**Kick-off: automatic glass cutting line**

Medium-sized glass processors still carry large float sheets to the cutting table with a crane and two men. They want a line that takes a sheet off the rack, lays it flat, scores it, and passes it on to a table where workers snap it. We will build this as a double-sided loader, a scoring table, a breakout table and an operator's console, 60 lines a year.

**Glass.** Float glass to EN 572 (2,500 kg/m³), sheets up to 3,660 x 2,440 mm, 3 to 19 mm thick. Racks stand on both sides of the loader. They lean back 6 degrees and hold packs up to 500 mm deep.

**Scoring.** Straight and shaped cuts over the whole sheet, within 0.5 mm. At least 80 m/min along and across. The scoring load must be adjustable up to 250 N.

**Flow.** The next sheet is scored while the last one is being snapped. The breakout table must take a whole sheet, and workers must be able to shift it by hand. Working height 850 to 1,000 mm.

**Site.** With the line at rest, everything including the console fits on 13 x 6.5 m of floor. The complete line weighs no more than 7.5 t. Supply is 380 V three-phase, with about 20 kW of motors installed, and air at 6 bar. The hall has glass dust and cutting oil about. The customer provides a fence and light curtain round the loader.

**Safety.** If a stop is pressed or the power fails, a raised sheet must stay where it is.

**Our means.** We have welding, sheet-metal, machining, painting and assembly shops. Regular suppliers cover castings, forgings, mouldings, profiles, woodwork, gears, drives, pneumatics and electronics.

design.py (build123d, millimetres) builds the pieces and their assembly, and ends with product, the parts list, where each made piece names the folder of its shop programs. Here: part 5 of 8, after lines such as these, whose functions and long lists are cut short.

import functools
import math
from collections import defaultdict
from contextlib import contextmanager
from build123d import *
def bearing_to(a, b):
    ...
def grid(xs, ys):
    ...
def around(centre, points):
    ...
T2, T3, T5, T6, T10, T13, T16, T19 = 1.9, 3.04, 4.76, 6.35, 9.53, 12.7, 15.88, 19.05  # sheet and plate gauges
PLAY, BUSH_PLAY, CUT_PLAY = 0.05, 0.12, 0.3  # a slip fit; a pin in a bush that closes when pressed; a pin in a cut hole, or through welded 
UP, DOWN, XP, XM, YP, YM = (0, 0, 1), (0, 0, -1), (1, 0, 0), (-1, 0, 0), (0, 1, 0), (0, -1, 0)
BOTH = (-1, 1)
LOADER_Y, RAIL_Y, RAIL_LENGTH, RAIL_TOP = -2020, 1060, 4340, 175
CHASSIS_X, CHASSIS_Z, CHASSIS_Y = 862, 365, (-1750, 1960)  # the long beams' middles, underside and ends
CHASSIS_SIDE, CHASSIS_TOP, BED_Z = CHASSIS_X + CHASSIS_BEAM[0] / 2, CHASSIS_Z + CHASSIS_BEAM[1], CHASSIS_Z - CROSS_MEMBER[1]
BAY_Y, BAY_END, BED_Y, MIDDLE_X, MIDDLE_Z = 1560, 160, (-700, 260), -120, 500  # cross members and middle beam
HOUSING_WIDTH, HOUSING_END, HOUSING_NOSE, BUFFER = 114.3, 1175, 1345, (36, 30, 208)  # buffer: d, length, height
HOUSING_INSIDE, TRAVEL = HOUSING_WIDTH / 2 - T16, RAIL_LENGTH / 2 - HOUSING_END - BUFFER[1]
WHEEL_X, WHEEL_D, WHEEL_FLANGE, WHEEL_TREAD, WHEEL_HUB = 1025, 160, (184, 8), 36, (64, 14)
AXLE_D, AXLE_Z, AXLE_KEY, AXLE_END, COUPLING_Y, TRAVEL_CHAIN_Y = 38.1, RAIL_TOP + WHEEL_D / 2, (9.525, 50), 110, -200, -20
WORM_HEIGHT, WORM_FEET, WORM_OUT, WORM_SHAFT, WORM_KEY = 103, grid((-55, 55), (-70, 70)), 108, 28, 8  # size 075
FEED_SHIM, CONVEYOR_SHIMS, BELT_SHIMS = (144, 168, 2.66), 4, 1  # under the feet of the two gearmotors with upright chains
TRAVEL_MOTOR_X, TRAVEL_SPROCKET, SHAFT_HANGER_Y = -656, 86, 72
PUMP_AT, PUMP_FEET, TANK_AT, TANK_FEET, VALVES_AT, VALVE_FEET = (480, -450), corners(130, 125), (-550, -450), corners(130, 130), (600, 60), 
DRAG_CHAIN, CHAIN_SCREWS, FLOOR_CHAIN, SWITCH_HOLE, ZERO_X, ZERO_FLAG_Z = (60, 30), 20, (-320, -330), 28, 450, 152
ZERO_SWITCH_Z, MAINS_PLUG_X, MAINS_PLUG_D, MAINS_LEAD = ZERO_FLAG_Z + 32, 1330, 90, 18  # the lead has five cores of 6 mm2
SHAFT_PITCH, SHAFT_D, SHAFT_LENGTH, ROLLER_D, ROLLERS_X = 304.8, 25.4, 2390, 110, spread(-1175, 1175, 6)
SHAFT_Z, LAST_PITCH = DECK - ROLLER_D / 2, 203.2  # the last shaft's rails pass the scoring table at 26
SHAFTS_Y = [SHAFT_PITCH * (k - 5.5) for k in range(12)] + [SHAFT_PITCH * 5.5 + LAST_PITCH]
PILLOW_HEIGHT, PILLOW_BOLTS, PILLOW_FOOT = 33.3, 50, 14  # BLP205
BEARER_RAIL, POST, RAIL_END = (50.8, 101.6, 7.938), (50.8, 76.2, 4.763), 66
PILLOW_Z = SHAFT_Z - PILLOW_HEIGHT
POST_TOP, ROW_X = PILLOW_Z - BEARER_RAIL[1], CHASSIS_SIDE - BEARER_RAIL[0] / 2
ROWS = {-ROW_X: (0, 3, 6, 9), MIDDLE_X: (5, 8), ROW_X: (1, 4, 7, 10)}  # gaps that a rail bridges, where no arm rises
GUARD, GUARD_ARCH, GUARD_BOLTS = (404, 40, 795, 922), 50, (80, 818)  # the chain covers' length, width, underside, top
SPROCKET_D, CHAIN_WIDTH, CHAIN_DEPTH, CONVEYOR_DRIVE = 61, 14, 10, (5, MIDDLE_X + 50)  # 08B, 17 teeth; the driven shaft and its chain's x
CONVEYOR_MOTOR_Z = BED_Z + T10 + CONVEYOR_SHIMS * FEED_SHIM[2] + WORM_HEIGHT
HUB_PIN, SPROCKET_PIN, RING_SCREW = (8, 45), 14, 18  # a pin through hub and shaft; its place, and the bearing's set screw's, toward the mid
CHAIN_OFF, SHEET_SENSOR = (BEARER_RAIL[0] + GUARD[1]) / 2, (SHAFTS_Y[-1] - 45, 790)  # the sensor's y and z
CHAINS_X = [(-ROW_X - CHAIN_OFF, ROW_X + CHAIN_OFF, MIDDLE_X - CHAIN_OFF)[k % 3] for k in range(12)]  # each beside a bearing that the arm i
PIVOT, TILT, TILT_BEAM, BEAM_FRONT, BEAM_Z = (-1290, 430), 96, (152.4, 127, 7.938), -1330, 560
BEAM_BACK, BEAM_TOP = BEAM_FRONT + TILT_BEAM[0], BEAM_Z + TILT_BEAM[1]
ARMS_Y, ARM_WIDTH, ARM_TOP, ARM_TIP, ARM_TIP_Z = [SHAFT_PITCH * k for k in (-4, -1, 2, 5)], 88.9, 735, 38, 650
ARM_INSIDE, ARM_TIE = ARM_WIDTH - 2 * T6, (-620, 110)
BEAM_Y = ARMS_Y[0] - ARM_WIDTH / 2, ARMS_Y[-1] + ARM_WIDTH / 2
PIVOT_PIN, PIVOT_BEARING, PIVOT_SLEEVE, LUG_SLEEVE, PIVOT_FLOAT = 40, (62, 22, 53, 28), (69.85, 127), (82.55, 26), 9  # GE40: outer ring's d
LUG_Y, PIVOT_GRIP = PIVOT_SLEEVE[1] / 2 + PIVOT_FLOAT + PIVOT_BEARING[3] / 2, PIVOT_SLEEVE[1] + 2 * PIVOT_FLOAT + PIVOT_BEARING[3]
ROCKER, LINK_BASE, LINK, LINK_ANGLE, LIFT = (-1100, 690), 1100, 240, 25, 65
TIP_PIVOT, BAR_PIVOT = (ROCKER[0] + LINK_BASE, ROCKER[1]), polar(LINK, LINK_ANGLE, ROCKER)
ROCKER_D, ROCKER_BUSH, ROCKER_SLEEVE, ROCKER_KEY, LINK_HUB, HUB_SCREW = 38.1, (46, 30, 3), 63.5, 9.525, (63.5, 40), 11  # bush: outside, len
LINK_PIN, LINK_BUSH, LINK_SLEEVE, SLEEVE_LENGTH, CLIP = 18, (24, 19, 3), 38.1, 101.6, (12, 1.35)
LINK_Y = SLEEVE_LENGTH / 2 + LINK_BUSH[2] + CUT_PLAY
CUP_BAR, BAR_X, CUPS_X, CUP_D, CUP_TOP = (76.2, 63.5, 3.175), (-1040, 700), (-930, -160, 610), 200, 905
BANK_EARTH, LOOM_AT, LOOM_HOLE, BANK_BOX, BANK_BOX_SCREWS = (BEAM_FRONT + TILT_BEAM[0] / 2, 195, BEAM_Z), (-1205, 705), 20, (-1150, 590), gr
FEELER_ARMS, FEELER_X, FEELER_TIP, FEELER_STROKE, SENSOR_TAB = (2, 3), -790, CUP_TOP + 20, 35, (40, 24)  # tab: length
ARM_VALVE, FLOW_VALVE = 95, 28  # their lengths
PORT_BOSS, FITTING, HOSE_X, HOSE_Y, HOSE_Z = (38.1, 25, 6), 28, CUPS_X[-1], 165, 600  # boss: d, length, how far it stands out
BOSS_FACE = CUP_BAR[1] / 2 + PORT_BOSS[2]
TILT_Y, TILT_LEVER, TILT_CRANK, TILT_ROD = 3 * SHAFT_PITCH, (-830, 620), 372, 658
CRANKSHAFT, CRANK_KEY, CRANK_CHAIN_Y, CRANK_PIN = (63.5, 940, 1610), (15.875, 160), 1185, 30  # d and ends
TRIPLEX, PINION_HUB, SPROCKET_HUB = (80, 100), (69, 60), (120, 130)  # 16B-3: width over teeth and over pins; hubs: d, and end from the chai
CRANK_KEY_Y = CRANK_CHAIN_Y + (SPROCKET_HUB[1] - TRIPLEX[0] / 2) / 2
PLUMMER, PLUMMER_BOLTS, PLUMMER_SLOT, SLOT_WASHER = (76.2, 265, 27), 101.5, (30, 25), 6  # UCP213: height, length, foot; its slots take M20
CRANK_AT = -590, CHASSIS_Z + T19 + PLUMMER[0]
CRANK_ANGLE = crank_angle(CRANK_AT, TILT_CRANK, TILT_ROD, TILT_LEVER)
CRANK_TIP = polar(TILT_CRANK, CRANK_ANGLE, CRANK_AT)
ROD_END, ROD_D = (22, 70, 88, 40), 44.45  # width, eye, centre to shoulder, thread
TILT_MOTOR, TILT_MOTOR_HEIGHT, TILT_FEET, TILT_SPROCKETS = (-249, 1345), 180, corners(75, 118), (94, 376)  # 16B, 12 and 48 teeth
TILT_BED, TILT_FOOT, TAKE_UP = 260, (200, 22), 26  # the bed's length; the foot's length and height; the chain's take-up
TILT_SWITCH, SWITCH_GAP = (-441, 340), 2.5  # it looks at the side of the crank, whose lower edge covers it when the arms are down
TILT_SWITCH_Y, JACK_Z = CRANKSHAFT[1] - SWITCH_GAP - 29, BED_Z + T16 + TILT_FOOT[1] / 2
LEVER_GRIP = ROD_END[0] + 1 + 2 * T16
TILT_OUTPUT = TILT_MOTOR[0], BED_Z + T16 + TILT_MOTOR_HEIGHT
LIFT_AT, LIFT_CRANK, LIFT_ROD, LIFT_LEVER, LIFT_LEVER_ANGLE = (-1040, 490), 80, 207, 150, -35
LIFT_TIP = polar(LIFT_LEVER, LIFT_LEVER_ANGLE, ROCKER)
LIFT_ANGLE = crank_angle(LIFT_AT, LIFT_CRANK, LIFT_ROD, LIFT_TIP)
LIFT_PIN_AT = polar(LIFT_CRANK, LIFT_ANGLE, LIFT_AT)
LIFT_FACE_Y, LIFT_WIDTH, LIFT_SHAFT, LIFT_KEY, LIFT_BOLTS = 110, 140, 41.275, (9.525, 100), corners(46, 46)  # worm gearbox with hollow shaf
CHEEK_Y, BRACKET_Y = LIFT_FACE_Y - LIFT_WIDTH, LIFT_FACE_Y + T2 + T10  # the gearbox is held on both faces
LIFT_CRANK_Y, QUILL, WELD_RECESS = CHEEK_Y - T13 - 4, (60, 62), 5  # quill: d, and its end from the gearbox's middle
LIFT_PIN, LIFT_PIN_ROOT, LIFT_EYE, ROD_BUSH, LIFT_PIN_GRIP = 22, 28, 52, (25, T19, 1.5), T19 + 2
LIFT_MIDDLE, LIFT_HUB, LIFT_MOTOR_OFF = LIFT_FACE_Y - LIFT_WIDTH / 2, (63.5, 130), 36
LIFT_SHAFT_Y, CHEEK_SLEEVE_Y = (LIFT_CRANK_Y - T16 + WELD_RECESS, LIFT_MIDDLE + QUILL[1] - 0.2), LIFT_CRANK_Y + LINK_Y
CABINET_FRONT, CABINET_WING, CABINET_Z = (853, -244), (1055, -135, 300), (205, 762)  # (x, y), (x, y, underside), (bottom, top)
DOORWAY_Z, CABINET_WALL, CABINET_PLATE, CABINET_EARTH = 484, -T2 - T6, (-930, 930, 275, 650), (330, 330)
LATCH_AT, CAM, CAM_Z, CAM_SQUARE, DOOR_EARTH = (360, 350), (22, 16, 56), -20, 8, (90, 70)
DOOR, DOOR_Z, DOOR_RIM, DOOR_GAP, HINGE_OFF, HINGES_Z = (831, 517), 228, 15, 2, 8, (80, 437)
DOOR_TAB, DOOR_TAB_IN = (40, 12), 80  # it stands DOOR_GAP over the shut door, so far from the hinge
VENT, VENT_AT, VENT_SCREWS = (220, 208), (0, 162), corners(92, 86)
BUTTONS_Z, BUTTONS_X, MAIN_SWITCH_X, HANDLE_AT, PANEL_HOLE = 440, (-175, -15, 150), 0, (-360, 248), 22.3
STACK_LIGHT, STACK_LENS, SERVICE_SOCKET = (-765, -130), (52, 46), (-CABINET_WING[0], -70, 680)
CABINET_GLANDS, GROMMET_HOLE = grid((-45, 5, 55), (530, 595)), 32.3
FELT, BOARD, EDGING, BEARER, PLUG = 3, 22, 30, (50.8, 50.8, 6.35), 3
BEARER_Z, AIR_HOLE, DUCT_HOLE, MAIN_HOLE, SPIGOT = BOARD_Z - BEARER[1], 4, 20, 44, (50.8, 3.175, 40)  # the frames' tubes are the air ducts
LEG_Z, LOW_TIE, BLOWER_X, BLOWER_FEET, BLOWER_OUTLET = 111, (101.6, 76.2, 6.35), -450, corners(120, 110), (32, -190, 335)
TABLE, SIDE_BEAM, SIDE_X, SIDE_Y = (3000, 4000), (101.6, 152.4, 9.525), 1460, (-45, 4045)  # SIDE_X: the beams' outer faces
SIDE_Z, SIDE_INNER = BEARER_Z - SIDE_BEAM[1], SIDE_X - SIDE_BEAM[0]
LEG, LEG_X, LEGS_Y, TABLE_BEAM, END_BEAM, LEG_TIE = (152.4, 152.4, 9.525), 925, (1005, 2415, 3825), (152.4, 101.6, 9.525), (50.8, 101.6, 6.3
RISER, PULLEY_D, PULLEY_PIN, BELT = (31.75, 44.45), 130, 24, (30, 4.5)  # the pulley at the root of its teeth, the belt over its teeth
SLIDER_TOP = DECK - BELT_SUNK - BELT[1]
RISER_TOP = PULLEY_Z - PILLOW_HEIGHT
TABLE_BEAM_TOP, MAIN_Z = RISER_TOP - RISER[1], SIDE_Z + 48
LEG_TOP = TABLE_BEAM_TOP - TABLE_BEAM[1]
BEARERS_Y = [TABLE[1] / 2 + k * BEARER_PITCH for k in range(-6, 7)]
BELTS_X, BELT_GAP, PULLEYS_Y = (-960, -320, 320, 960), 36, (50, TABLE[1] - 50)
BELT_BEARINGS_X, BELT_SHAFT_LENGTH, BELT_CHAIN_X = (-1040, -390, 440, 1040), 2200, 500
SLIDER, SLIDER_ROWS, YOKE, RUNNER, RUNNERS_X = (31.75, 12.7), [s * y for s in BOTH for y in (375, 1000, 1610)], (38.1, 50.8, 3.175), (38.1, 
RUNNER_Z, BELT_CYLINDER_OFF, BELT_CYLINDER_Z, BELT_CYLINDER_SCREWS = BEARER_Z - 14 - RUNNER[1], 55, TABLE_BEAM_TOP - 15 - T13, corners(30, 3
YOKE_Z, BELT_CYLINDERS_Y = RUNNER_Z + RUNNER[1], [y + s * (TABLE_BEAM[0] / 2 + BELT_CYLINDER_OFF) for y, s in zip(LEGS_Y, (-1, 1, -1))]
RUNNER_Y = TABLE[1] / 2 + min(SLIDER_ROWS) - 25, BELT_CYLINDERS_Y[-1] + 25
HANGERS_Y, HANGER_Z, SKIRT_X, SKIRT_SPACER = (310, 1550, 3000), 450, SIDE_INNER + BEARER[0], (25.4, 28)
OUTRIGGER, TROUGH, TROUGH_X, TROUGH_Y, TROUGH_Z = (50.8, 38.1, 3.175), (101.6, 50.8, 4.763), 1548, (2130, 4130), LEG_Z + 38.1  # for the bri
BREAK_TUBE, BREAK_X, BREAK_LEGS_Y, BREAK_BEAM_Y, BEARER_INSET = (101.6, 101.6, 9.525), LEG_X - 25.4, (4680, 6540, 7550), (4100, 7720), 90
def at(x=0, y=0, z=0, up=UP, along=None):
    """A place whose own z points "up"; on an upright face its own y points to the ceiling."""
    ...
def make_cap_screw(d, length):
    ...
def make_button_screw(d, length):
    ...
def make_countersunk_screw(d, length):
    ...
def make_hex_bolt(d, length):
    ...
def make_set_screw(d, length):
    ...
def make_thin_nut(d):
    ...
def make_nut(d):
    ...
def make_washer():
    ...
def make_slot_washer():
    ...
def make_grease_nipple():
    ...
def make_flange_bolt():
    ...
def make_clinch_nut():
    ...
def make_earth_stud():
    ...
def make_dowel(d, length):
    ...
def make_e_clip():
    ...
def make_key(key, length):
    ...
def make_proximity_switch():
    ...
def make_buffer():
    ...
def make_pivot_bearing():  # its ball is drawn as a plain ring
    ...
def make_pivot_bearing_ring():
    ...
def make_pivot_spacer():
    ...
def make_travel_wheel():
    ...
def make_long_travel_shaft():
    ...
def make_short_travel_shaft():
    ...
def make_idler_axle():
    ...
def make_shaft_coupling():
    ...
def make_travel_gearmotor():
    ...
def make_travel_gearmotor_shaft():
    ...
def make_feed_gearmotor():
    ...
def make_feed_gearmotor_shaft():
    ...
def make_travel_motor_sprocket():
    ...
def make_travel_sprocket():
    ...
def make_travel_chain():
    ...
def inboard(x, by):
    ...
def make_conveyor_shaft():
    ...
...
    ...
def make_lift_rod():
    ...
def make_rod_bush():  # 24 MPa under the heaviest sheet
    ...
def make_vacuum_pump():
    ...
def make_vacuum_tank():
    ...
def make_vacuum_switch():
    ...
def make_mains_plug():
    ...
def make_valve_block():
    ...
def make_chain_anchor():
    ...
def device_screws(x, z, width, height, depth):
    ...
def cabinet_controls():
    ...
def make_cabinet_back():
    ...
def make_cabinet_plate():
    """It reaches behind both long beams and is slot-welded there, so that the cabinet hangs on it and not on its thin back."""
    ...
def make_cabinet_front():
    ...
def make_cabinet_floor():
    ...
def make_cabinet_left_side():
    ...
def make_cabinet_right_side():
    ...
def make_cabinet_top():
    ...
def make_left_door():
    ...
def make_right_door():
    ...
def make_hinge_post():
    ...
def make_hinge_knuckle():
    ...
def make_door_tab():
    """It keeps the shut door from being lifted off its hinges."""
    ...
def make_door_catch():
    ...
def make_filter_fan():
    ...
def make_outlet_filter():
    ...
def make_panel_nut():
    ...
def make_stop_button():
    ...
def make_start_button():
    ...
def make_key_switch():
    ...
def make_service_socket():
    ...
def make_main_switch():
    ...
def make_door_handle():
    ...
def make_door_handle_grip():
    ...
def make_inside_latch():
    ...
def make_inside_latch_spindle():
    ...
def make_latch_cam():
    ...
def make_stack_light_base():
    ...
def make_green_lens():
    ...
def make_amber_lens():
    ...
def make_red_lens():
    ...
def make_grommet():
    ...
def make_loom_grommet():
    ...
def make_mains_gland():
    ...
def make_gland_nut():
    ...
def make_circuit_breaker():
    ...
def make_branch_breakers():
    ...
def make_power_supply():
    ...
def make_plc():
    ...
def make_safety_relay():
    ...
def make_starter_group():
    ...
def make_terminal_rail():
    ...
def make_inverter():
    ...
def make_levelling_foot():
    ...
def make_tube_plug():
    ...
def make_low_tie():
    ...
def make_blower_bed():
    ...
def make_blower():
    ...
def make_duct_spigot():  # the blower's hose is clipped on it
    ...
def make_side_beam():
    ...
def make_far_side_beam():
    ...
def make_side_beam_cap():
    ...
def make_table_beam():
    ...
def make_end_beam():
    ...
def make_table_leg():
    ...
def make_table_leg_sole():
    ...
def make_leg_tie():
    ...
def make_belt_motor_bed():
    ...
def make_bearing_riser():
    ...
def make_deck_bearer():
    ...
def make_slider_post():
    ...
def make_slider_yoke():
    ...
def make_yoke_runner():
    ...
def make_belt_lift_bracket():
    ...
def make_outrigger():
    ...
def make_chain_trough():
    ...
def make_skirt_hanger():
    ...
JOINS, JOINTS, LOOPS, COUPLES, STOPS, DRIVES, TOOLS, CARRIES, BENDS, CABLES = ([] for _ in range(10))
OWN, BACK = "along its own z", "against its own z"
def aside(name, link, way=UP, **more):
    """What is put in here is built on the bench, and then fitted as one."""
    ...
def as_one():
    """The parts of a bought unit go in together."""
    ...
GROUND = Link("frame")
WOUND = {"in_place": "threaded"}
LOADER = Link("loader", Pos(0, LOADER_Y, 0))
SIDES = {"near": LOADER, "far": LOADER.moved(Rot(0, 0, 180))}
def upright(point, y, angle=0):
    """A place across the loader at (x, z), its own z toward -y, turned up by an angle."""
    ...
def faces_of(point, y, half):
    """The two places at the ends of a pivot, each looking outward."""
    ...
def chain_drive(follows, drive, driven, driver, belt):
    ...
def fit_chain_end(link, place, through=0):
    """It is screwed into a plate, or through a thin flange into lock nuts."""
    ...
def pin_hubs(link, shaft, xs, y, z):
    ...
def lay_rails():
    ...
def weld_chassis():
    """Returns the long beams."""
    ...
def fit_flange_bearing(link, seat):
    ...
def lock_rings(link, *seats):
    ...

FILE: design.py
def fit_wheel(link, x, y, name, shaft, place):
    """A wheel in its housing at (x, y); its shaft comes in from outside, with the key in it. Returns the wheel and the shaft."""
    out, back, s = (YP, YM, 1) if y > 0 else (YM, YP, -1)
    inner, outer = at(x, y - s * HOUSING_WIDTH / 2, AXLE_Z, back), at(x, y + s * HOUSING_WIDTH / 2, AXLE_Z, out)
    fit_flange_bearing(link, inner)
    wheel = link.put(make_travel_wheel(), at(x, y, AXLE_Z, out), way=DOWN)
    with aside(name, link, out):
        bar = link.put(shaft, at(x, place, AXLE_Z, out))
        link.put(make_key(*AXLE_KEY), at(x, y, AXLE_Z + AXLE_D / 2, out))
    fit_flange_bearing(link, outer)
    lock_rings(link, inner, outer)
    link.screw(make_set_screw(8, 10), at(x, y + s * (WHEEL_TREAD / 2 + WHEEL_FLANGE[1] + WHEEL_HUB[1] / 2), AXLE_Z - AXLE_D / 2 - 10, DOWN))
    return wheel, bar


def fit_gearmotor(on, output, case, shaft, place, feet, foot_top, bolt, step=None):
    with as_one():
        parts = on.put(case, place, step=step) + output.put(shaft, place)
    on.screw(bolt, *[place * at(x, foot_top, z, YP) for x, z in feet])
    return parts


def lay_shims(link, seat, count, way=UP):
    """The pack under a feed gearmotor whose sprocket lies at "seat"."""
    x, y, z = seat
    for k in range(count, 0, -1):
        link.put(make_feed_shim(), at(x + WORM_OUT, y, z - WORM_HEIGHT - k * FEED_SHIM[2], UP, YP), way=way)


def fit_sprocket(link, part, place, bore, hub, screw, way=BACK, step=None):
    """A sprocket with its set screw (d, length), which bears on the shaft."""
    copy = link.put(part, place, way=way, step=step)
    link.screw(make_set_screw(*screw), place * at(bore / 2 + screw[1], 0, hub - screw[0] - 1, XP))
    return copy


def fit_travel(heads):
    shaft, output, x = LOADER.child("travel shaft"), LOADER.child("travel motor"), -WHEEL_X
    wheel, long = fit_wheel(shaft, x, RAIL_Y, "long travel shaft", make_long_travel_shaft(), (COUPLING_Y + RAIL_Y + AXLE_END) / 2)
    fit_flange_bearing(shaft, middle := at(x, SHAFT_HANGER_Y, AXLE_Z, YM))
    lock_rings(shaft, middle)
    driven = shaft.put(make_travel_sprocket(), at(x, TRAVEL_CHAIN_Y, AXLE_Z, YP), way=YM)
    coupling = shaft.put(make_shaft_coupling(), at(x, COUPLING_Y, AXLE_Z, YP), way=YM)
    _, short = fit_wheel(shaft, x, -RAIL_Y, "short travel shaft", make_short_travel_shaft(), (COUPLING_Y - 1 - RAIL_Y - AXLE_END) / 2)
    shaft.put(make_dowel(10, 60), *[at(x, y, AXLE_Z - 30) for y in (COUPLING_Y - 30, COUPLING_Y + 30, TRAVEL_CHAIN_Y + 22)], press=long + short)
    shaft.joint("hinge", "travel shaft", LOADER, (x, 0, AXLE_Z), YP)
    COUPLES.append({"follows": "travel shaft", "drive": "travel", "friction": True, "between": wheel + heads[1:]})  # pressed by the loader's weight
    for name, y, head in (("near idler", -RAIL_Y, heads[0]), ("far idler", RAIL_Y, heads[1])):
        idler = LOADER.child(name)
        wheel, _ = fit_wheel(idler, -x, y, name, make_idler_axle(), y)
        idler.joint("hinge", name, LOADER, (-x, y, AXLE_Z), YP)
        COUPLES.append({"follows": name, "drive": "travel", "friction": True, "between": wheel + [head]})
    centre = TRAVEL_MOTOR_X, BED_Z + T10 + WORM_HEIGHT
    unit = fit_gearmotor(LOADER, output, make_travel_gearmotor(), make_travel_gearmotor_shaft(), upright(centre, TRAVEL_CHAIN_Y + WORM_OUT - 20), WORM_FEET, 14 - WORM_HEIGHT, make_cap_screw(10, 25))
    driver = fit_sprocket(output, make_travel_motor_sprocket(), at(centre[0], TRAVEL_CHAIN_Y, centre[1], YP), WORM_SHAFT, 25, (6, 10))
    belt = LOADER.put(make_travel_chain(), upright((x, AXLE_Z), TRAVEL_CHAIN_Y, bearing_to((x, AXLE_Z), centre)), step=WOUND)
    output.joint("hinge", "travel motor", LOADER, (centre[0], TRAVEL_CHAIN_Y, centre[1]), YP)
    chain_drive("travel motor", "travel shaft", driver, driven, belt)
    DRIVES.append({"joint": "travel", "by": unit, "rated": 3500, "peak": 6000, "speed": 195, "brake": True})  # 280 N m at 23 rpm on wheels of 160, which slip at about 2 kN


def fit_tilt_drive(name, side):
    """Returns the gearmotor, and the crank's body."""
    crank, output = side.child(f"{name} crank"), side.child(f"{name} tilt motor")
    (d, y0, y1), (rise, sideways), place = CRANKSHAFT, (2, 284) if name == "near" else (36, -241), upright(TILT_OUTPUT, TILT_MOTOR[1])
    with aside(f"{name} tilt motor", side, path=[[0, 0, rise], side.way((sideways, 0, 0)), [0, 0, 900]]):
        with as_one():
            unit = side.put(make_tilt_gearmotor(), place) + output.put(make_tilt_gearmotor_shaft(), place)
        driver = fit_sprocket(output, make_tilt_pinion(), at(TILT_OUTPUT[0], CRANK_CHAIN_Y, TILT_OUTPUT[1], YP), 45, PINION_HUB[1], (8, 10))
    feet = around(TILT_MOTOR, TILT_FEET)
    side.screw(make_hex_bolt(16, 60), *[at(x, y, BED_Z + T16 + TILT_FOOT[1]) for x, y in feet])
    side.put(make_washer(), *[at(x, y, BED_Z, DOWN) for x, y in feet], way=OWN)
    side.screw(make_nut(16), *[at(x, y, BED_Z - 3, DOWN) for x, y in feet])
    jack = lambda back: at(TILT_MOTOR[0] - back, TILT_MOTOR[1], JACK_Z, XM)
    with aside(f"{name} jack screw", side, XM):
        side.put(make_hex_bolt(16, 80), jack(TILT_FOOT[0] / 2 + 80))
        side.put(make_thin_nut(16), jack(TILT_BED / 2 + T19), way=BACK)
    axis = lambda y: at(CRANK_AT[0], y, CRANK_AT[1], YP)
    with aside(f"{name} crankshaft", side):
        shaft = crank.put(make_crankshaft(), axis((y0 + y1) / 2))
        web = crank.put(make_tilt_crank(), upright(CRANK_AT, y0 + T19, CRANK_ANGLE), way=YM, weld=shaft)
        crank.put(make_crank_pin(), upright(CRANK_TIP, y0), way=YM, weld=web)
        for y in (RAIL_Y, BAY_Y):
            if y == BAY_Y:
                crank.put(make_key(*CRANK_KEY), axis(CRANK_KEY_Y) * Pos(0, d / 2))
                driven = fit_sprocket(crank, make_tilt_sprocket(), axis(CRANK_CHAIN_Y), d, SPROCKET_HUB[1], (10, 25), OWN)
            with as_one():
                side.put(make_crank_bearing(), axis(y), way=YP)
                crank.put(make_crank_bearing_ring(), axis(y))
            crank.screw(make_set_screw(8, 10), axis(y) * at(0, d / 2 + 10, 38, YP))
    bolts = [at(CRANK_AT[0] + s * PLUMMER_BOLTS, y, CHASSIS_Z + T19 + PLUMMER[2]) for s in BOTH for y in (RAIL_Y, BAY_Y)]
    side.put(make_slot_washer(), *bolts)
    side.screw(make_hex_bolt(20, 50), *[bolt * Pos(0, 0, SLOT_WASHER) for bolt in bolts])
    belt = side.put(make_tilt_chain(), upright(TILT_OUTPUT, CRANK_CHAIN_Y, bearing_to(TILT_OUTPUT, CRANK_AT)), step=WOUND)
    crank.joint("hinge", f"{name} crank", side, (CRANK_AT[0], RAIL_Y, CRANK_AT[1]), YM)
    output.joint("hinge", f"{name} tilt motor", side, (TILT_OUTPUT[0], TILT_MOTOR[1], TILT_OUTPUT[1]), YM)
    chain_drive(f"{name} tilt motor", f"{name} crank", driver, driven, belt)
    return unit, crank


def pin_links(link, pin, point, y, thickness):
    half = LINK_Y + thickness
    link.put(pin, at(point[0], y - half, point[1], YM), step={"from": link.way(YM), "travel": 160})
    link.put(make_e_clip(), at(point[0], y + half + CUT_PLAY, point[1], YP, DOWN))


def close_pin(link, place):
    link.put(make_pin_washer(), place, way=OWN)
    link.screw(make_cap_screw(10, 25), place * Pos(0, 0, T5))


def weld_bank(side, bank):
    put, centre = bank.put, (BEAM_FRONT + TILT_BEAM[0] / 2, BEAM_Z + TILT_BEAM[1] / 2)
    beam = put(make_tilt_beam(), upright(centre, sum(BEAM_Y) / 2))
    put(make_tilt_beam_cap(), *faces_of(centre, sum(BEAM_Y) / 2, (BEAM_Y[1] - BEAM_Y[0]) / 2), way=OWN, weld=beam)
    lugs_y = [s * RAIL_Y + LUG_Y for s in BOTH]
    lugs = put(make_pivot_lug(), *[upright((0, 0), y + T19 / 2) for y in lugs_y], way=DOWN, weld=beam)
    lug_sleeves = put(make_lug_sleeve(), *[upright(PIVOT, y) for y in lugs_y], way=YP, weld=lugs)
    for y in (TILT_Y - LEVER_GRIP / 2 + T16, TILT_Y + LEVER_GRIP / 2):
        put(make_tilt_lever(), upright((0, 0), y), way=DOWN, weld=beam)
    put(make_lift_bracket(), upright((0, 0), BRACKET_Y), way=DOWN, weld=beam)
    cheek = put(make_lift_cheek(), upright((0, 0), CHEEK_Y), way=DOWN, weld=beam)
    put(make_earth_stud(), at(*BANK_EARTH, DOWN), way=OWN, weld=beam)
    sides = put(make_arm_side(), *[upright((0, 0), y + d) for y in ARMS_Y for d in (-ARM_INSIDE / 2, ARM_WIDTH / 2)], weld=beam)
    slope = bearing_to((BEAM_BACK, BEAM_Z), (ARM_TIP, ARM_TIP_Z))
    put(make_arm_back(), *[at(BEAM_BACK, y, BEAM_Z) * Rot(0, -slope, 0) for y in ARMS_Y], way=DOWN, weld=sides)
    put(make_arm_tie(), *[at(ARM_TIE[0], y, ARM_TOP - T5) for y in ARMS_Y], weld=sides)
    put(make_ear_cap(), *[upright((0, 0), y) for y in ARMS_Y], weld=sides)
    bearings = ((make_rocker_sleeve(), make_rocker_bush(), ROCKER, ARMS_Y + [CHEEK_SLEEVE_Y]), (make_link_sleeve(), make_link_bush(), TIP_PIVOT, ARMS_Y))
    sleeves = [copy for part, _, point, ys in bearings for copy in put(part, *[upright(point, y) for y in ys], way=YM, weld=sides + cheek)]
    for _, liner, point, ys in bearings:
        put(liner, *[place for y in ys for place in faces_of(point, y, SLEEVE_LENGTH / 2)], way=OWN, press=sleeves)
    put(make_loom_grommet(), *[place for y in ARMS_Y for place in faces_of(LOOM_AT, y, ARM_WIDTH / 2)], way=OWN, press=sides)
    bank.screw(make_grease_nipple(), *[at(ROCKER[0], y, ROCKER[1] + ROCKER_SLEEVE / 2) for y in ARMS_Y + [CHEEK_SLEEVE_Y]])
    for y in lugs_y:
        with as_one():
            put(make_pivot_bearing(), upright(PIVOT, y), way=YP, press=lug_sleeves)
            side.put(make_pivot_bearing_ring(), upright(PIVOT, y))
    put(make_arm_valve(), *[at(BEAM_BACK, y, HOSE_Z, XP) for y in ARMS_Y], step={"path": [bank.way(move) for move in ((20, 0, 0), (140, 0, 15), (0, 0, 300))]})
    bank.screw(make_hose_fitting(), at(centre[0], HOSE_Y, BEAM_Z, DOWN))
    put(make_bank_distributor(), box := at(BANK_BOX[0], BRACKET_Y, BANK_BOX[1], YP), way=OWN)
    bank.screw(make_cap_screw(4, 8), *[box * Pos(*screw, 4) for screw in BANK_BOX_SCREWS])


def key_hub(rocker, place, length):
    """The key lies in the hub, and the shaft's keyway slides over it. Returns the place of its set screw."""
    rocker.put(make_key(ROCKER_KEY, length), place * Pos(0, ROCKER_D / 2, length / 2), way=OWN)
    return place * at(0, (ROCKER_D + ROCKER_KEY) / 2 + 8, length - HUB_SCREW, YP)


def fit_lift(name, bank, rocker):
    crank, rod = bank.child(f"{name} lift crank"), bank.child(f"{name} lift rod")
    face, middle, hub_place = LIFT_CRANK_Y - T16, LIFT_MIDDLE, upright(ROCKER, LIFT_CRANK_Y, LINK_ANGLE)
    with as_one():
        unit = bank.put(make_lift_gearmotor(), upright(LIFT_AT, middle), way=XP) + crank.put(make_lift_gearmotor_quill(), upright(LIFT_AT, middle, LIFT_ANGLE))
    bank.screw(make_countersunk_screw(10, 30), *[at(x, CHEEK_Y - T13, z, YM) for x, z in around(LIFT_AT, LIFT_BOLTS)])
    bank.put(make_lift_shim(), upright(LIFT_AT, LIFT_FACE_Y + T2), way=DOWN)
    bank.screw(make_cap_screw(10, 25), *[at(x, BRACKET_Y, z, YP) for x, z in around(LIFT_AT, LIFT_BOLTS)])
    with aside(f"{name} lift lever", bank):
        lever = rocker.put(make_lift_lever(), upright(ROCKER, LIFT_CRANK_Y, LIFT_LEVER_ANGLE))
        rocker.put(make_lift_hub(), hub_place, way=YP, weld=lever)
        rocker.put(make_lift_pin(), upright(LIFT_TIP, face), way=YM, weld=lever)
        screws = [key_hub(rocker, hub_place, LIFT_HUB[1])]
    for k, (y, s) in enumerate(grid(ARMS_Y, BOTH), 1):
        hub_place = upright(ROCKER, y + s * LINK_Y, LINK_ANGLE) * Rot(0, 180 * (s > 0), 0)
        with aside(f"{name} lower link {k}", bank):
            link = rocker.put(make_lower_link(), upright(ROCKER, y + s * LINK_Y + T16 * (s > 0), LINK_ANGLE))
            rocker.put(make_link_hub(), hub_place, way=OWN, weld=link)
            screws.append(key_hub(rocker, hub_place, LINK_HUB[1]))
    rocker.put(make_rocker_shaft(), upright(ROCKER, sum(BEAM_Y) / 2, LINK_ANGLE), way=YM)
    rocker.screw(make_set_screw(8, 8), *screws)
    with aside(f"{name} lift crank", bank, YM):
        web = crank.put(make_lift_crank(), upright(LIFT_AT, LIFT_CRANK_Y, LIFT_ANGLE))
        crank.put(make_lift_shaft(), upright(LIFT_AT, sum(LIFT_SHAFT_Y) / 2, LIFT_ANGLE), way=YP, weld=web)
        crank.put(make_lift_pin(), upright(LIFT_PIN_AT, face), way=YM, weld=web)
        crank.put(make_lift_spacer(), upright(LIFT_AT, (CHEEK_Y + LIFT_CRANK_Y) / 2), way=YP)
        crank.put(make_key(*LIFT_KEY), upright(LIFT_AT, middle, LIFT_ANGLE) * Pos(0, LIFT_SHAFT / 2), step={"from": crank.moved(upright(LIFT_AT, middle, LIFT_ANGLE)).way(YP), "travel": 60})
    close_pin(crank, at(LIFT_AT[0], middle + QUILL[1], LIFT_AT[1], YP))
    with aside(f"{name} lift rod", bank, YM):
        bar = rod.put(make_lift_rod(), upright(LIFT_PIN_AT, face - 1.75, bearing_to(LIFT_PIN_AT, LIFT_TIP)))
        rod.put(make_rod_bush(), *[at(x, face - 1.75, z, YP) for x, z in (LIFT_PIN_AT, LIFT_TIP)], way=OWN, press=bar)
    for link, (x, z) in ((crank, LIFT_PIN_AT), (rocker, LIFT_TIP)):
        link.put(make_pin_cap(), cap := at(x, face - LIFT_PIN_GRIP, z, YM), way=OWN)
        link.screw(make_countersunk_screw(8, 16), cap * Pos(0, 0, T6))
    rocker.joint("hinge", f"{name} lift", bank, (ROCKER[0], ARMS_Y[1], ROCKER[1]), YM, range=[0, LIFT])
    crank.joint("hinge", f"{name} lift crank", bank, (LIFT_AT[0], middle, LIFT_AT[1]), YM)
    rod.joint("hinge", f"{name} lift rod", crank, (LIFT_PIN_AT[0], face - LIFT_PIN_GRIP / 2, LIFT_PIN_AT[1]), YM)
    rod.loop(rocker, (LIFT_TIP[0], face - LIFT_PIN_GRIP / 2, LIFT_TIP[1]), YM)
    DRIVES.append({"joint": f"{name} lift", "by": unit, "rated": 1300, "peak": 2300, "speed": 19, "brake": True})  # 700 N m on the crank, in mid stroke


def fit_cup_bars(name, side, bank, rocker):
    upper = BAR_PIVOT[0] + LINK_BASE, BAR_PIVOT[1]
    for k, y in enumerate(ARMS_Y, 1):
        bar, link = side.child(f"{name} bar {k}"), side.child(f"{name} link {k}")
        with aside(link.body, side):
            cheeks = link.put(make_upper_link(), *[upright(TIP_PIVOT, y + d, LINK_ANGLE) for d in (-LINK_Y, LINK_Y + T10)])
            link.put(make_link_tie(), upright(TIP_PIVOT, y, LINK_ANGLE) * at(0.42 * LINK, -18, 0, YP), way=DOWN, weld=cheeks)
        with aside(bar.body, side):
            tube = bar.put(make_cup_bar(), at(sum(BAR_X) / 2, y, BAR_PIVOT[1], XP))
            bar.put(make_cup_bar_cap(), at(BAR_X[0], y, BAR_PIVOT[1], XM), at(BAR_X[1], y, BAR_PIVOT[1], XP), way=OWN, weld=tube)
            sleeves = bar.put(make_link_sleeve(), upright(BAR_PIVOT, y), upright(upper, y), way=YM, weld=tube)
            fronts, backs = ([at(x, y, BAR_PIVOT[1] + s * BOSS_FACE, way) for x in CUPS_X] for s, way in ((1, UP), (-1, DOWN)))
            bar.put(make_port_boss(), *fronts, *backs, way=OWN, weld=tube)
            if k in FEELER_ARMS:
                bar.put(make_sensor_tab(), at(FEELER_X, y + CUP_BAR[0] / 2, BAR_PIVOT[1], UP, YP), way=YP, weld=tube)
            bar.put(make_link_bush(), *faces_of(BAR_PIVOT, y, SLEEVE_LENGTH / 2), *faces_of(upper, y, SLEEVE_LENGTH / 2), way=OWN, press=sleeves)
            bar.screw(make_blanking_plug(), *backs[:-1])
            bar.screw(make_hose_fitting(), backs[-1])
        pin_links(rocker, make_lower_pin(), BAR_PIVOT, y, T16)
        for point in (TIP_PIVOT, upper):
            pin_links(link, make_upper_pin(), point, y, T10)
        bar.joint("hinge", bar.body, rocker, (BAR_PIVOT[0], y, BAR_PIVOT[1]), YM)
        link.joint("hinge", link.body, bank, (TIP_PIVOT[0], y, TIP_PIVOT[1]), YM)
        link.loop(bar, (upper[0], y, upper[1]), YM)


def feeler_seat(y):
    return at(FEELER_X, y + CUP_BAR[0] / 2 + SENSOR_TAB[1], BAR_PIVOT[1] + T6)

def fit_cups(name, side):
    for k, y in enumerate(ARMS_Y, 1):
        bar, ports = side.child(f"{name} bar {k}"), [at(x, y, BAR_PIVOT[1] + BOSS_FACE) for x in CUPS_X]
        bar.screw(make_flow_valve(), *ports)
        cups = bar.screw(make_black_cup() if name == "near" else make_light_cup(), *[port * Pos(0, 0, FLOW_VALVE) for port in ports])
        TOOLS.append({"on": cups[1], "at": side.point(CUPS_X[1], y, CUP_TOP), "payload_kg": 106})  # a quarter of the heaviest sheet
        if k in FEELER_ARMS:
            plunger, seat = side.child(f"{name} feeler {k}"), feeler_seat(y)
            with as_one():
                unit = bar.put(make_feeler(), seat) + plunger.put(make_feeler_plunger(), seat)
            plunger.joint("slide", plunger.body, bar, tuple((seat * Pos(0, 0, 60)).position), DOWN, range=[0, FEELER_STROKE], holds_by=unit)  # its own spring keeps it out
            STOPS.extend({"joint": plunger.body, "at": end, "between": unit} for end in (0, FEELER_STROKE))


def fit_bank(name, side, tilt_unit, crank):
    bank, rocker, rod = side.child(f"{name} bank"), side.child(f"{name} rocker"), side.child(f"{name} rod")
    bank.joint("hinge", f"{name} tilt", side, (PIVOT[0], RAIL_Y + LUG_Y, PIVOT[1]), YM, range=[0, TILT])
    with aside(f"{name} bank", side):
        weld_bank(side, bank)
        fit_lift(name, bank, rocker)
        fit_cup_bars(name, side, bank, rocker)
    for y, locates in ((-RAIL_Y, False), (RAIL_Y, True)):  # one bearing is clamped between spacers, the other floats along its pin
        head, spacer = y - PIVOT_SLEEVE[1] / 2, (PIVOT_BEARING[3] + PIVOT_FLOAT) / 2
        if locates:
            side.put(make_pivot_spacer(), upright(PIVOT, y + LUG_Y - spacer), way=XM)
        side.put(make_pivot_pin(), upright(PIVOT, head), way=OWN)
        if locates:
            side.put(make_pivot_spacer(), upright(PIVOT, y + LUG_Y + spacer), way=YP)
        close_pin(side, at(PIVOT[0], head + PIVOT_GRIP - 0.2 * (not locates), PIVOT[1], YP))
        side.screw(make_set_screw(10, 12), at(PIVOT[0], y, PIVOT[1] - (PIVOT_PIN - PLAY) / 2 - 12, DOWN))
    line = upright(CRANK_TIP, TILT_Y, bearing_to(CRANK_TIP, TILT_LEVER))
    swing = {"at": side.point(CRANK_TIP[0], TILT_Y, CRANK_TIP[1]), "axis": side.way(YP), "angle": 40}
    with aside(f"{name} rod", side, turn=swing, **{"from": side.way(YM)}):
        rod.put(make_push_rod(), line * at(TILT_ROD / 2, up=XP))
        rod.screw(make_rod_end(), line * at(ROD_END[2], up=XM), line * at(TILT_ROD - ROD_END[2], up=XP))
    close_pin(crank, upright(CRANK_TIP, TILT_Y - ROD_END[0] / 2 - CUT_PLAY))
    bank.put(make_lever_pin(), at(TILT_LEVER[0], TILT_Y + LEVER_GRIP / 2, TILT_LEVER[1], YP), way=OWN)
    close_pin(bank, upright(TILT_LEVER, TILT_Y - LEVER_GRIP / 2))
    rod.joint("hinge", f"{name} rod", crank, (CRANK_TIP[0], TILT_Y, CRANK_TIP[1]), YM)
    rod.loop(bank, (TILT_LEVER[0], TILT_Y, TILT_LEVER[1]), YM)
    DRIVES.append({"joint": f"{name} tilt", "by": tilt_unit, "rated": 8000, "peak": 14000, "speed": 11, "brake": True})  # 6000 N m on the crank, in mid swing; the heaviest sheet asks 3700: 19 kN in the chain, 100 MPa on the key


def fit_conveyor(feed_unit, driver):
    sprockets = {}
    for k, y in enumerate(SHAFTS_Y):
        link = LOADER.child(f"conveyor shaft {k + 1}")
        chains = CHAINS_X[max(k - 1, 0):k + 1] + [CONVEYOR_DRIVE[1]] * (k == CONVEYOR_DRIVE[0])
        with aside(link.body, link):
            shaft = link.put(make_conveyor_shaft(), at(0, y, SHAFT_Z, XP))
            for x in sorted(ROLLERS_X + list(ROWS) + chains, key=abs):
                out, inward = (XP, XM) if x > 0 else (XM, XP)
                if x in ROWS:
                    with as_one():
                        LOADER.put(make_pillow_block(), at(x, y, SHAFT_Z, inward), way=out)
                        link.put(make_pillow_block_ring(), at(x, y, SHAFT_Z, inward))
                elif x in chains:
                    sprockets[k, x] = link.put(make_conveyor_sprocket(), at(x, y, SHAFT_Z, inward, UP), way=out)
                else:
                    link.put(make_conveyor_wheel(), at(x, y, SHAFT_Z, inward), way=out)
            pin_hubs(link, shaft, [inboard(x, SPROCKET_PIN) for x in chains], y, SHAFT_Z)
            link.screw(make_set_screw(6, 10), *[at(inboard(x, 23), y, SHAFT_Z + SHAFT_D / 2 + 10) for x in ROLLERS_X])
            link.screw(make_set_screw(6, 6), *[at(inboard(x, RING_SCREW), y, SHAFT_Z + SHAFT_D / 2 + 6) for x in ROWS])
        link.joint("hinge", "conveyor" if k == CONVEYOR_DRIVE[0] else link.body, LOADER, (MIDDLE_X, y, SHAFT_Z), XM)
    LOADER.screw(make_flange_bolt(), *[at(x, y + s * PILLOW_BOLTS, PILLOW_Z + PILLOW_FOOT) for x, y in grid(ROWS, SHAFTS_Y) for s in BOTH])
    joint = lambda k: "conveyor" if k == CONVEYOR_DRIVE[0] else f"conveyor shaft {k + 1}"
    for k, x in enumerate(CHAINS_X):
        belt = LOADER.put(make_conveyor_chain() if k < 11 else make_last_chain(), at(x, SHAFTS_Y[k], SHAFT_Z, XP), step=WOUND)
        follower, leader = (k + 1, k) if k >= CONVEYOR_DRIVE[0] else (k, k + 1)
        chain_drive(joint(follower), joint(leader), sprockets[follower, x], sprockets[leader, x], belt)
    belt = LOADER.put(make_feed_chain(), at(CONVEYOR_DRIVE[1], SHAFTS_Y[CONVEYOR_DRIVE[0]], SHAFT_Z, XP, DOWN), step=WOUND)
    chain_drive("conveyor motor", "conveyor", driver, sprockets[CONVEYOR_DRIVE], belt)
    DRIVES.append({"joint": "conveyor", "by": feed_unit, "rated": 125, "peak": 190, "speed": 560})
    for x, gap in ((x, gap) for x, gaps in ROWS.items() for gap in gaps if abs(x) < ROW_X or gap > 1):
        seat = at(x + math.copysign(BEARER_RAIL[0] / 2, x), SHAFTS_Y[gap] + SHAFT_PITCH / 2, GUARD[2], XP if x > 0 else XM)
        bolts = [seat * Pos(s * GUARD_BOLTS[0], GUARD_BOLTS[1] - GUARD[2]) for s in BOTH]
        with aside(f"chain guard {gap + 1}", LOADER):
            wrap = LOADER.put(make_guard_wrap(), seat)
            LOADER.put(make_guard_cheek(), seat, way=BACK, weld=wrap)
            LOADER.put(make_guard_cheek(), seat * Pos(0, 0, GUARD[1] - T2), way=OWN, weld=wrap)
        from_below = [[0, 0, -45], LOADER.moved(seat).way((0, 0, 60)), [0, 0, 400]]
        LOADER.put(make_guard_spacer(), *[bolt * Pos(0, 0, GUARD[1] / 2) for bolt in bolts], step={"path": from_below})
        LOADER.screw(make_cap_screw(8, 50), *[bolt * Pos(0, 0, GUARD[1]) for bolt in bolts])


SHEET_SENSOR_SEAT = at(MIDDLE_X + BEARER_RAIL[0] / 2 + SENSOR_TAB[1], SHEET_SENSOR[0], SHEET_SENSOR[1] + T6)


def build_loader():
    heads, stops = lay_rails()
    GROUND.put(make_mains_plug(), at(MAINS_PLUG_X, LOADER_Y, MAINS_PLUG_D / 2, XP))
    GROUND.put(make_chain_anchor(), at(FLOOR_CHAIN[0], LOADER_Y + FLOOR_CHAIN[1]))
    fit_chain_end(GROUND, at(FLOOR_CHAIN[0], LOADER_Y + FLOOR_CHAIN[1], T10))
    LOADER.joint("slide", "travel", GROUND, (-WHEEL_X, RAIL_Y, RAIL_TOP), XP, range=[-TRAVEL, TRAVEL], lifts_off=True)
    with aside("loader", LOADER):
        weld_cabinet(weld_chassis())
        buffers = LOADER.screw(make_buffer(), *[at(s * HOUSING_END, y, BUFFER[2], way) for y in (-RAIL_Y, RAIL_Y) for s, way in ((-1, XM), (1, XP))])
        fit_travel(heads)
        fit_chain_end(LOADER, at(*FLOOR_CHAIN, BED_Z, DOWN))
        LOADER.screw(make_proximity_switch(), at(ZERO_X, RAIL_Y + HOUSING_WIDTH / 2 + SWITCH_HOLE, ZERO_SWITCH_Z + T6))
        for side in SIDES.values():
            side.screw(make_proximity_switch(), upright(TILT_SWITCH, TILT_SWITCH_Y))
        LOADER.screw(make_sheet_sensor(), SHEET_SENSOR_SEAT)
    STOPS.extend({"joint": "travel", "at": s * TRAVEL, "between": [buffers[k], stops[k]]} for k, s in enumerate(BOTH))
    bed = BED_Z + T10
    for part, centre, feet in ((make_vacuum_pump(), PUMP_AT, PUMP_FEET), (make_vacuum_tank(), TANK_AT, TANK_FEET), (make_valve_block(), VALVES_AT, VALVE_FEET)):
        LOADER.put(part, at(*centre, bed))
        LOADER.screw(make_cap_screw(10, 20), *[at(x, y, bed + 10) for x, y in around(centre, feet)])
    LOADER.screw(make_vacuum_switch(), at(TANK_AT[0] + 100, TANK_AT[1], bed + 265))
    output, seat = LOADER.child("conveyor motor"), (CONVEYOR_DRIVE[1], SHAFTS_Y[CONVEYOR_DRIVE[0]], CONVEYOR_MOTOR_Z)
    lay_shims(LOADER, seat, CONVEYOR_SHIMS)
    feed_unit = fit_gearmotor(LOADER, output, make_feed_gearmotor(), make_feed_gearmotor_shaft(), Pos(WORM_OUT, 0, 0) * at(*seat, XM), WORM_FEET, 14 - WORM_HEIGHT, make_cap_screw(10, 35))
    driver = fit_sprocket(output, make_feed_motor_sprocket(), at(*seat, XP), WORM_SHAFT, 23, (6, 10), step={"path": [[-180, 0, 0], [0, 0, 800]]})
    output.joint("hinge", "conveyor motor", LOADER, seat, XM)
    tilt_drives = {name: fit_tilt_drive(name, side) for name, side in SIDES.items()}
    for name, side in SIDES.items():
        fit_bank(name, side, *tilt_drives[name])
    fit_conveyor(feed_unit, driver)
    for name, side in SIDES.items():
        fit_cups(name, side)
    fit_cabinet()


CABINET = LOADER.moved(Pos(0, CHASSIS_Y[0], 0))
CONTROLS = {"breaker": make_circuit_breaker, "supply": make_power_supply, "plc": make_plc, "safety": make_safety_relay, "starters": make_starter_group,
            "terminals": make_terminal_rail, "inverter": make_inverter, "branches": make_branch_breakers}


def by_door(link, place, lift, doorway):
    """The way out of a cabinet: off its seat along its own z, across to the doorway (x, z), and out."""
    free = (place * Pos(0, 0, lift)).position
    return {"path": [link.way(tuple(free - place.position)), link.way((doorway[0] - free.X, 0, doorway[1] - free.Z)), link.way((0, -800, 0))]}


def fit_controls(link, wall, controls, doorways, opening, room):
    """What doesn't stand behind a doorway comes in by the nearest one, and moves across."""
    def put(part, x, z, depth, half_width, half_height):
        door, place = min(doorways, key=lambda doorway: abs(doorway - x)), wall * Pos(x, z, depth)
        hidden = abs(door - x) + half_width > opening / 2 - 28 or abs(z - DOORWAY_Z) + half_height > 230
        link.put(part, place, step=by_door(link, place, room + 30 * depth, (door, DOORWAY_Z if half_width < 200 or room > 100 else z)) if hidden else {"from": link.way(YM), "travel": 700})
    for name, (x, z, width, height, _) in controls:
        put(CONTROLS[name](), x, z, 0, width / 2, height / 2 + 15)
    for x, z in (screw for _, size in controls for screw in device_screws(*size)):
        put(make_cap_screw(4, 8), x, z, 3, 4, 4)


def fit_in_panel(link, place, part):
    link.put(part, place, way=OWN)
    link.screw(make_panel_nut(), place * at(0, 0, -T2, DOWN))


def door_place(x, wall_y, z):
    return at(x, wall_y - DOOR_RIM - 1, z, YM)


def weld_hinges(link, wall, x, wall_y, z, height):
    link.put(make_hinge_post(), *[at(x, wall_y - HINGE_OFF, z + rise) for rise in HINGES_Z], way=YM, weld=wall)
    link.put(make_door_tab(), at(inboard(x, DOOR_TAB_IN), wall_y, z + height + DOOR_GAP), way=YM, weld=wall)


def door_earth(width, right):
    """The stud's place on the door's inside, near its hinges."""
    return at((width / 2 - DOOR_EARTH[0]) * (1 if right else -1), DOOR_EARTH[1], -T2, DOWN)


def fit_latch(swing, name, seat, panel, right):
    """Drawn open, with its cam hanging down; a quarter turn puts the cam behind the doorway's edge. The left door's is inside."""
    turning, inside = swing.child(f"{name} latch"), name == "left door"
    with as_one():
        if inside:
            unit = swing.put(make_inside_latch(), seat, way=BACK, weld=panel) + turning.put(make_inside_latch_spindle(), seat)
        else:
            unit = swing.put(make_door_handle(), seat, way=OWN) + turning.put(make_door_handle_grip(), seat)
    if not inside:
        swing.screw(make_panel_nut(), seat * at(0, 0, -T2, DOWN))
    turning.put(make_latch_cam(), seat * at(0, 0, CAM_Z, DOWN, YM), way=OWN)
    turning.screw(make_button_screw(5, 10), seat * at(0, 0, CAM_Z - T3, DOWN))
    turning.joint("hinge", turning.body, swing, tuple(seat.position), YP if right else YM, range=[0, 90], holds_by=unit)


def hang_door(link, name, leaf, place, hinge_x, wall_y, fittings, latch):
    """The door is dressed on the bench, and dropped onto its hinge posts while it stands open."""
    swing, z, right = link.child(name), place.position.Z, hinge_x > place.position.X
    opened = {"at": link.point(hinge_x, wall_y - HINGE_OFF, z), "axis": list(UP if right else DOWN), "angle": 90}
    with aside(name, link, turn=opened, path=[[0, 0, 21], link.way((0, -300, 0))]):
        panel = swing.put(leaf, place)
        swing.put(make_hinge_knuckle(), *[at(hinge_x, wall_y - HINGE_OFF, z + rise, UP, XP if right else XM) for rise in HINGES_Z], way=XP if right else XM, weld=panel)
        swing.put(make_earth_stud(), place * door_earth(2 * (abs(hinge_x - place.position.X) - HINGE_OFF), right), way=OWN, weld=panel)
        fit_latch(swing, name, place * Pos(*latch), panel, right)
        for part, point in fittings:
            if point == VENT_AT:
                swing.put(part, place * Pos(*point), way=OWN)
                swing.screw(make_cap_screw(4, 8), *[place * at(x, y, -T2, DOWN) for x, y in around(point, VENT_SCREWS)])
            else:
                fit_in_panel(swing, place * Pos(*point), part)
    swing.joint("hinge", name, link, (hinge_x, wall_y - HINGE_OFF, z + HINGES_Z[0]), UP if right else DOWN, range=[0, 178], holds_by="hand", lifts_off=True)


def weld_cabinet(beams):
    put = CABINET.put
    back = put(make_cabinet_back(), at(), way=YM, weld=beams)
    sheet = put(make_cabinet_plate(), at(0, -T2, 0, YM), way=OWN, weld=back)
    put(make_earth_stud(), at(CABINET_EARTH[0], CABINET_WALL, CABINET_EARTH[1], YM), way=OWN, weld=sheet)
    floor = put(make_cabinet_floor(), at(), way=DOWN, weld=back)
    sides = put(make_cabinet_left_side(), at(), way=XM, weld=back + floor) + put(make_cabinet_right_side(), at(), way=XP, weld=back + floor)
    with aside("cabinet front", CABINET, YM):
        front = put(make_cabinet_front(), at(), weld=floor + sides)
        put(make_clinch_nut(), *[at(s * 15, CABINET_FRONT[1] + T2, DOOR_Z + 60, YP) for s in BOTH], way=OWN, press=front)
    put(make_cabinet_top(), at(), weld=back + sides + front)
    for s in BOTH:
        weld_hinges(CABINET, front, s * (DOOR_GAP + DOOR[0] + HINGE_OFF), CABINET_FRONT[1], DOOR_Z, DOOR[1])


def fit_cabinet():
    front, top = CABINET_FRONT[1], CABINET_Z[1]
    mains, *others = (at(x, 0, z, YP) for x, z in CABINET_GLANDS)
    CABINET.screw(make_mains_gland(), mains)
    CABINET.put(make_gland_nut(), nut := mains * at(0, 0, -T2, DOWN), step=by_door(CABINET, nut, 80, (-DOOR[0] / 2, DOORWAY_Z)))
    CABINET.put(make_service_socket(), socket := at(*SERVICE_SOCKET, XM), way=OWN)
    CABINET.put(make_panel_nut(), nut := socket * at(0, 0, -T2, DOWN), step=by_door(CABINET, nut, 80, (-DOOR[0] / 2, DOORWAY_Z)))
    fit_controls(CABINET, at(0, CABINET_WALL, 0, YM), cabinet_controls(), (-DOOR[0] / 2, DOOR[0] / 2), DOOR[0], 80)
    CABINET.put(make_grommet(), *others, way=OWN)
    with as_one():
        CABINET.put(make_stack_light_base(), at(*STACK_LIGHT, top))
        for k, lens in enumerate((make_green_lens(), make_amber_lens(), make_red_lens())):
            CABINET.put(lens, at(*STACK_LIGHT, top + 150 + k * STACK_LENS[1]))
    CABINET.put(make_panel_nut(), at(*STACK_LIGHT, top - T2, DOWN), step={"path": [[0, 0, -70], [0, -500, 0]]})
    CABINET.screw(make_door_catch(), *[at(s * 15, front, DOOR_Z + 60, YM) for s in BOTH])
    buttons = zip((make_stop_button(), make_start_button(), make_key_switch()), grid(BUTTONS_X, (BUTTONS_Z,)))
    for name, s, leaf, fittings, latch in (("left door", -1, make_left_door(), [(make_filter_fan(), VENT_AT), *buttons], LATCH_AT),
                                           ("right door", 1, make_right_door(), [(make_outlet_filter(), VENT_AT), (make_main_switch(), (MAIN_SWITCH_X, BUTTONS_Z))], HANDLE_AT)):
        hang_door(CABINET, name, leaf, door_place(s * (DOOR_GAP + DOOR[0] / 2), front, DOOR_Z), s * (DOOR_GAP + DOOR[0] + HINGE_OFF), front, fittings, latch)


TABLE_EARTH, BREAK_EARTH = (LEG_X - LEG[0] / 2, LEGS_Y[1], 300), (LEG_X - LEG[0] / 2, BREAK_LEGS_Y[0], 300)
BOX_SEAT = at(LEG_X, (LEGS_Y[0] + LEGS_Y[1]) / 2, LEG_Z + 20 + LEG_TIE[1])
BELT_LIFTER = GROUND.child("belt lifter")
BELT_CYLINDER_SEATS = [at(x, y, BELT_CYLINDER_Z, UP, YP if beam > y else YM) for x in RUNNERS_X for y, beam in zip(BELT_CYLINDERS_Y, LEGS_Y)]


def stand_on_feet(points):
    GROUND.put(make_levelling_foot(), *[at(x, y) for x, y in points])
    GROUND.screw(make_thin_nut(20), *[at(x, y, LEG_Z - T19 - 10) for x, y in points])


def weld_blower_bed(y, legs):
    tie = GROUND.put(make_low_tie(), at(0, y, LEG_Z + LOW_TIE[1] / 2, XP), way=YP, weld=legs)
    GROUND.put(make_blower_bed(), at(BLOWER_X, y, LEG_Z + LOW_TIE[1]), way=YP, weld=tie)
    return tie


def fit_blower(y):
    bed = LEG_Z + LOW_TIE[1] + T10
    GROUND.put(make_blower(), at(BLOWER_X, y, bed), way=YP)
    GROUND.screw(make_hex_bolt(10, 20), *[at(*foot, bed + 10) for foot in around((BLOWER_X, y), BLOWER_FEET)])


def lay_deck(board, felt, size, places):
    boards = GROUND.put(board, *places)
    GROUND.screw(make_countersunk_screw(5, 30), *[place * Pos(*screw, BOARD) for place in places for screw in size[2]])
    GROUND.put(felt, *[place * Pos(0, 0, BOARD) for place in places], glue=boards)
    return boards


def plug_bearers(bearers, ys, width):
    GROUND.put(make_tube_plug(), *[at(s * (width / 2 + PLUG), y, BEARER_Z + BEARER[1] / 2, way) for y in ys for s, way in ((-1, XM), (1, XP))], way=OWN, press=bearers)


def fit_cylinders(name, lifter, barrel, piston, screw, screws, places, stroke, newtons):
    """They push the lifter up together, and their rods guide it; its weight lets it down."""
    for place in places:
        with as_one():
            unit = GROUND.put(barrel, place, way=DOWN) + lifter.put(piston, place)
        GROUND.screw(screw, *[place * Pos(*point, T13) for point in screws])
    lifter.joint("slide", name, GROUND, tuple(place.position), UP, range=[0, stroke])
    STOPS.extend({"joint": name, "at": end, "between": unit} for end in (0, stroke))
    DRIVES.append({"joint": name, "by": unit, "rated": newtons, "peak": newtons, "speed": 100})


def weld_scoring_frame():
    put, middle = GROUND.put, sum(SIDE_Y) / 2
    beam_z, side_z = TABLE_BEAM_TOP - TABLE_BEAM[1] / 2, SIDE_Z + SIDE_BEAM[1] / 2
    beams = put(make_table_beam(), *[at(0, y, beam_z, XP) for y in LEGS_Y])
    legs = put(make_table_leg(), *[at(x, y, (LEG_Z + LEG_TOP) / 2) for x, y in grid((-LEG_X, LEG_X), LEGS_Y)], way=DOWN, weld=beams)
    put(make_table_leg_sole(), *[at(x, y, LEG_Z - T19) for x, y in grid((-LEG_X, LEG_X), LEGS_Y)], way=DOWN, weld=legs)
    put(make_leg_tie(), *[at(s * LEG_X, (a + b) / 2, LEG_Z + 20 + LEG_TIE[1] / 2, YP) for s in BOTH for a, b in zip(LEGS_Y, LEGS_Y[1:])], weld=legs)
    put(make_earth_stud(), at(*TABLE_EARTH, XM), way=OWN, weld=legs)
    tie = weld_blower_bed(LEGS_Y[2], legs)
    put(make_belt_motor_bed(), at(BELT_CHAIN_X + WORM_OUT, PULLEYS_Y[1], LEG_Z + LOW_TIE[1]), way=YP, weld=tie)
    sides = []
    for s, out in ((-1, XM), (1, XP)):
        x = s * (SIDE_X - SIDE_BEAM[0] / 2)
        sides += (side := put(make_far_side_beam() if s > 0 else make_side_beam(), at(x, middle, side_z, YP if s > 0 else YM), way=out, weld=beams))
        put(make_side_beam_cap(), at(x, SIDE_Y[0], side_z, YM), at(x, SIDE_Y[1], side_z, YP), way=OWN, weld=side)
        put(make_duct_spigot(), at(s * (SIDE_INNER - SPIGOT[2] / 2), middle, MAIN_Z, out), way=BACK, weld=side)
        put(make_skirt_hanger(), *[at(s * (SKIRT_X - BEARER[0] / 2), y, (SIDE_Z + HANGER_Z) / 2, UP, out) for y in HANGERS_Y], way=DOWN, weld=side)
    flat, on_edge = at(0, PULLEYS_Y[0], TABLE_BEAM_TOP - END_BEAM[0] / 2, XP, UP), at(0, PULLEYS_Y[1], beam_z, XP)  # against the belts' pull, and the chain's
    ends = put(make_end_beam(), flat, on_edge, weld=sides)
    put(make_bearing_riser(), *[at(x, y, RISER_TOP - RISER[1] / 2, YP) for x, y in grid(BELT_BEARINGS_X, PULLEYS_Y)], weld=ends)
    outriggers = put(make_outrigger(), *[at((LEG_X + LEG[0] / 2 + TROUGH_X) / 2, y, TROUGH_Z - OUTRIGGER[1] / 2, XP) for y in LEGS_Y[1:]], way=XP, weld=legs)
    put(make_chain_trough(), at(TROUGH_X, sum(TROUGH_Y) / 2, TROUGH_Z, YP), weld=outriggers)
    put(make_belt_lift_bracket(), *BELT_CYLINDER_SEATS, weld=beams)
    with aside("belt lifter", BELT_LIFTER):
        runners = BELT_LIFTER.put(make_yoke_runner(), *[at(x, sum(RUNNER_Y) / 2, RUNNER_Z + RUNNER[1] / 2, YP) for x in RUNNERS_X])
        yokes = BELT_LIFTER.put(make_slider_yoke(), *[at(0, TABLE[1] / 2 + y, YOKE_Z + YOKE[1] / 2, XP) for y in SLIDER_ROWS], weld=runners)
        BELT_LIFTER.put(make_slider_post(), *[at(x, TABLE[1] / 2 + y, (YOKE_Z + YOKE[1] + SLIDER_TOP - SLIDER[1]) / 2) for x, y in grid(BELTS_X, SLIDER_ROWS)], weld=yokes)
    return put(make_deck_bearer(), *[at(0, y, BEARER_Z + BEARER[1] / 2, XP) for y in BEARERS_Y], weld=sides)
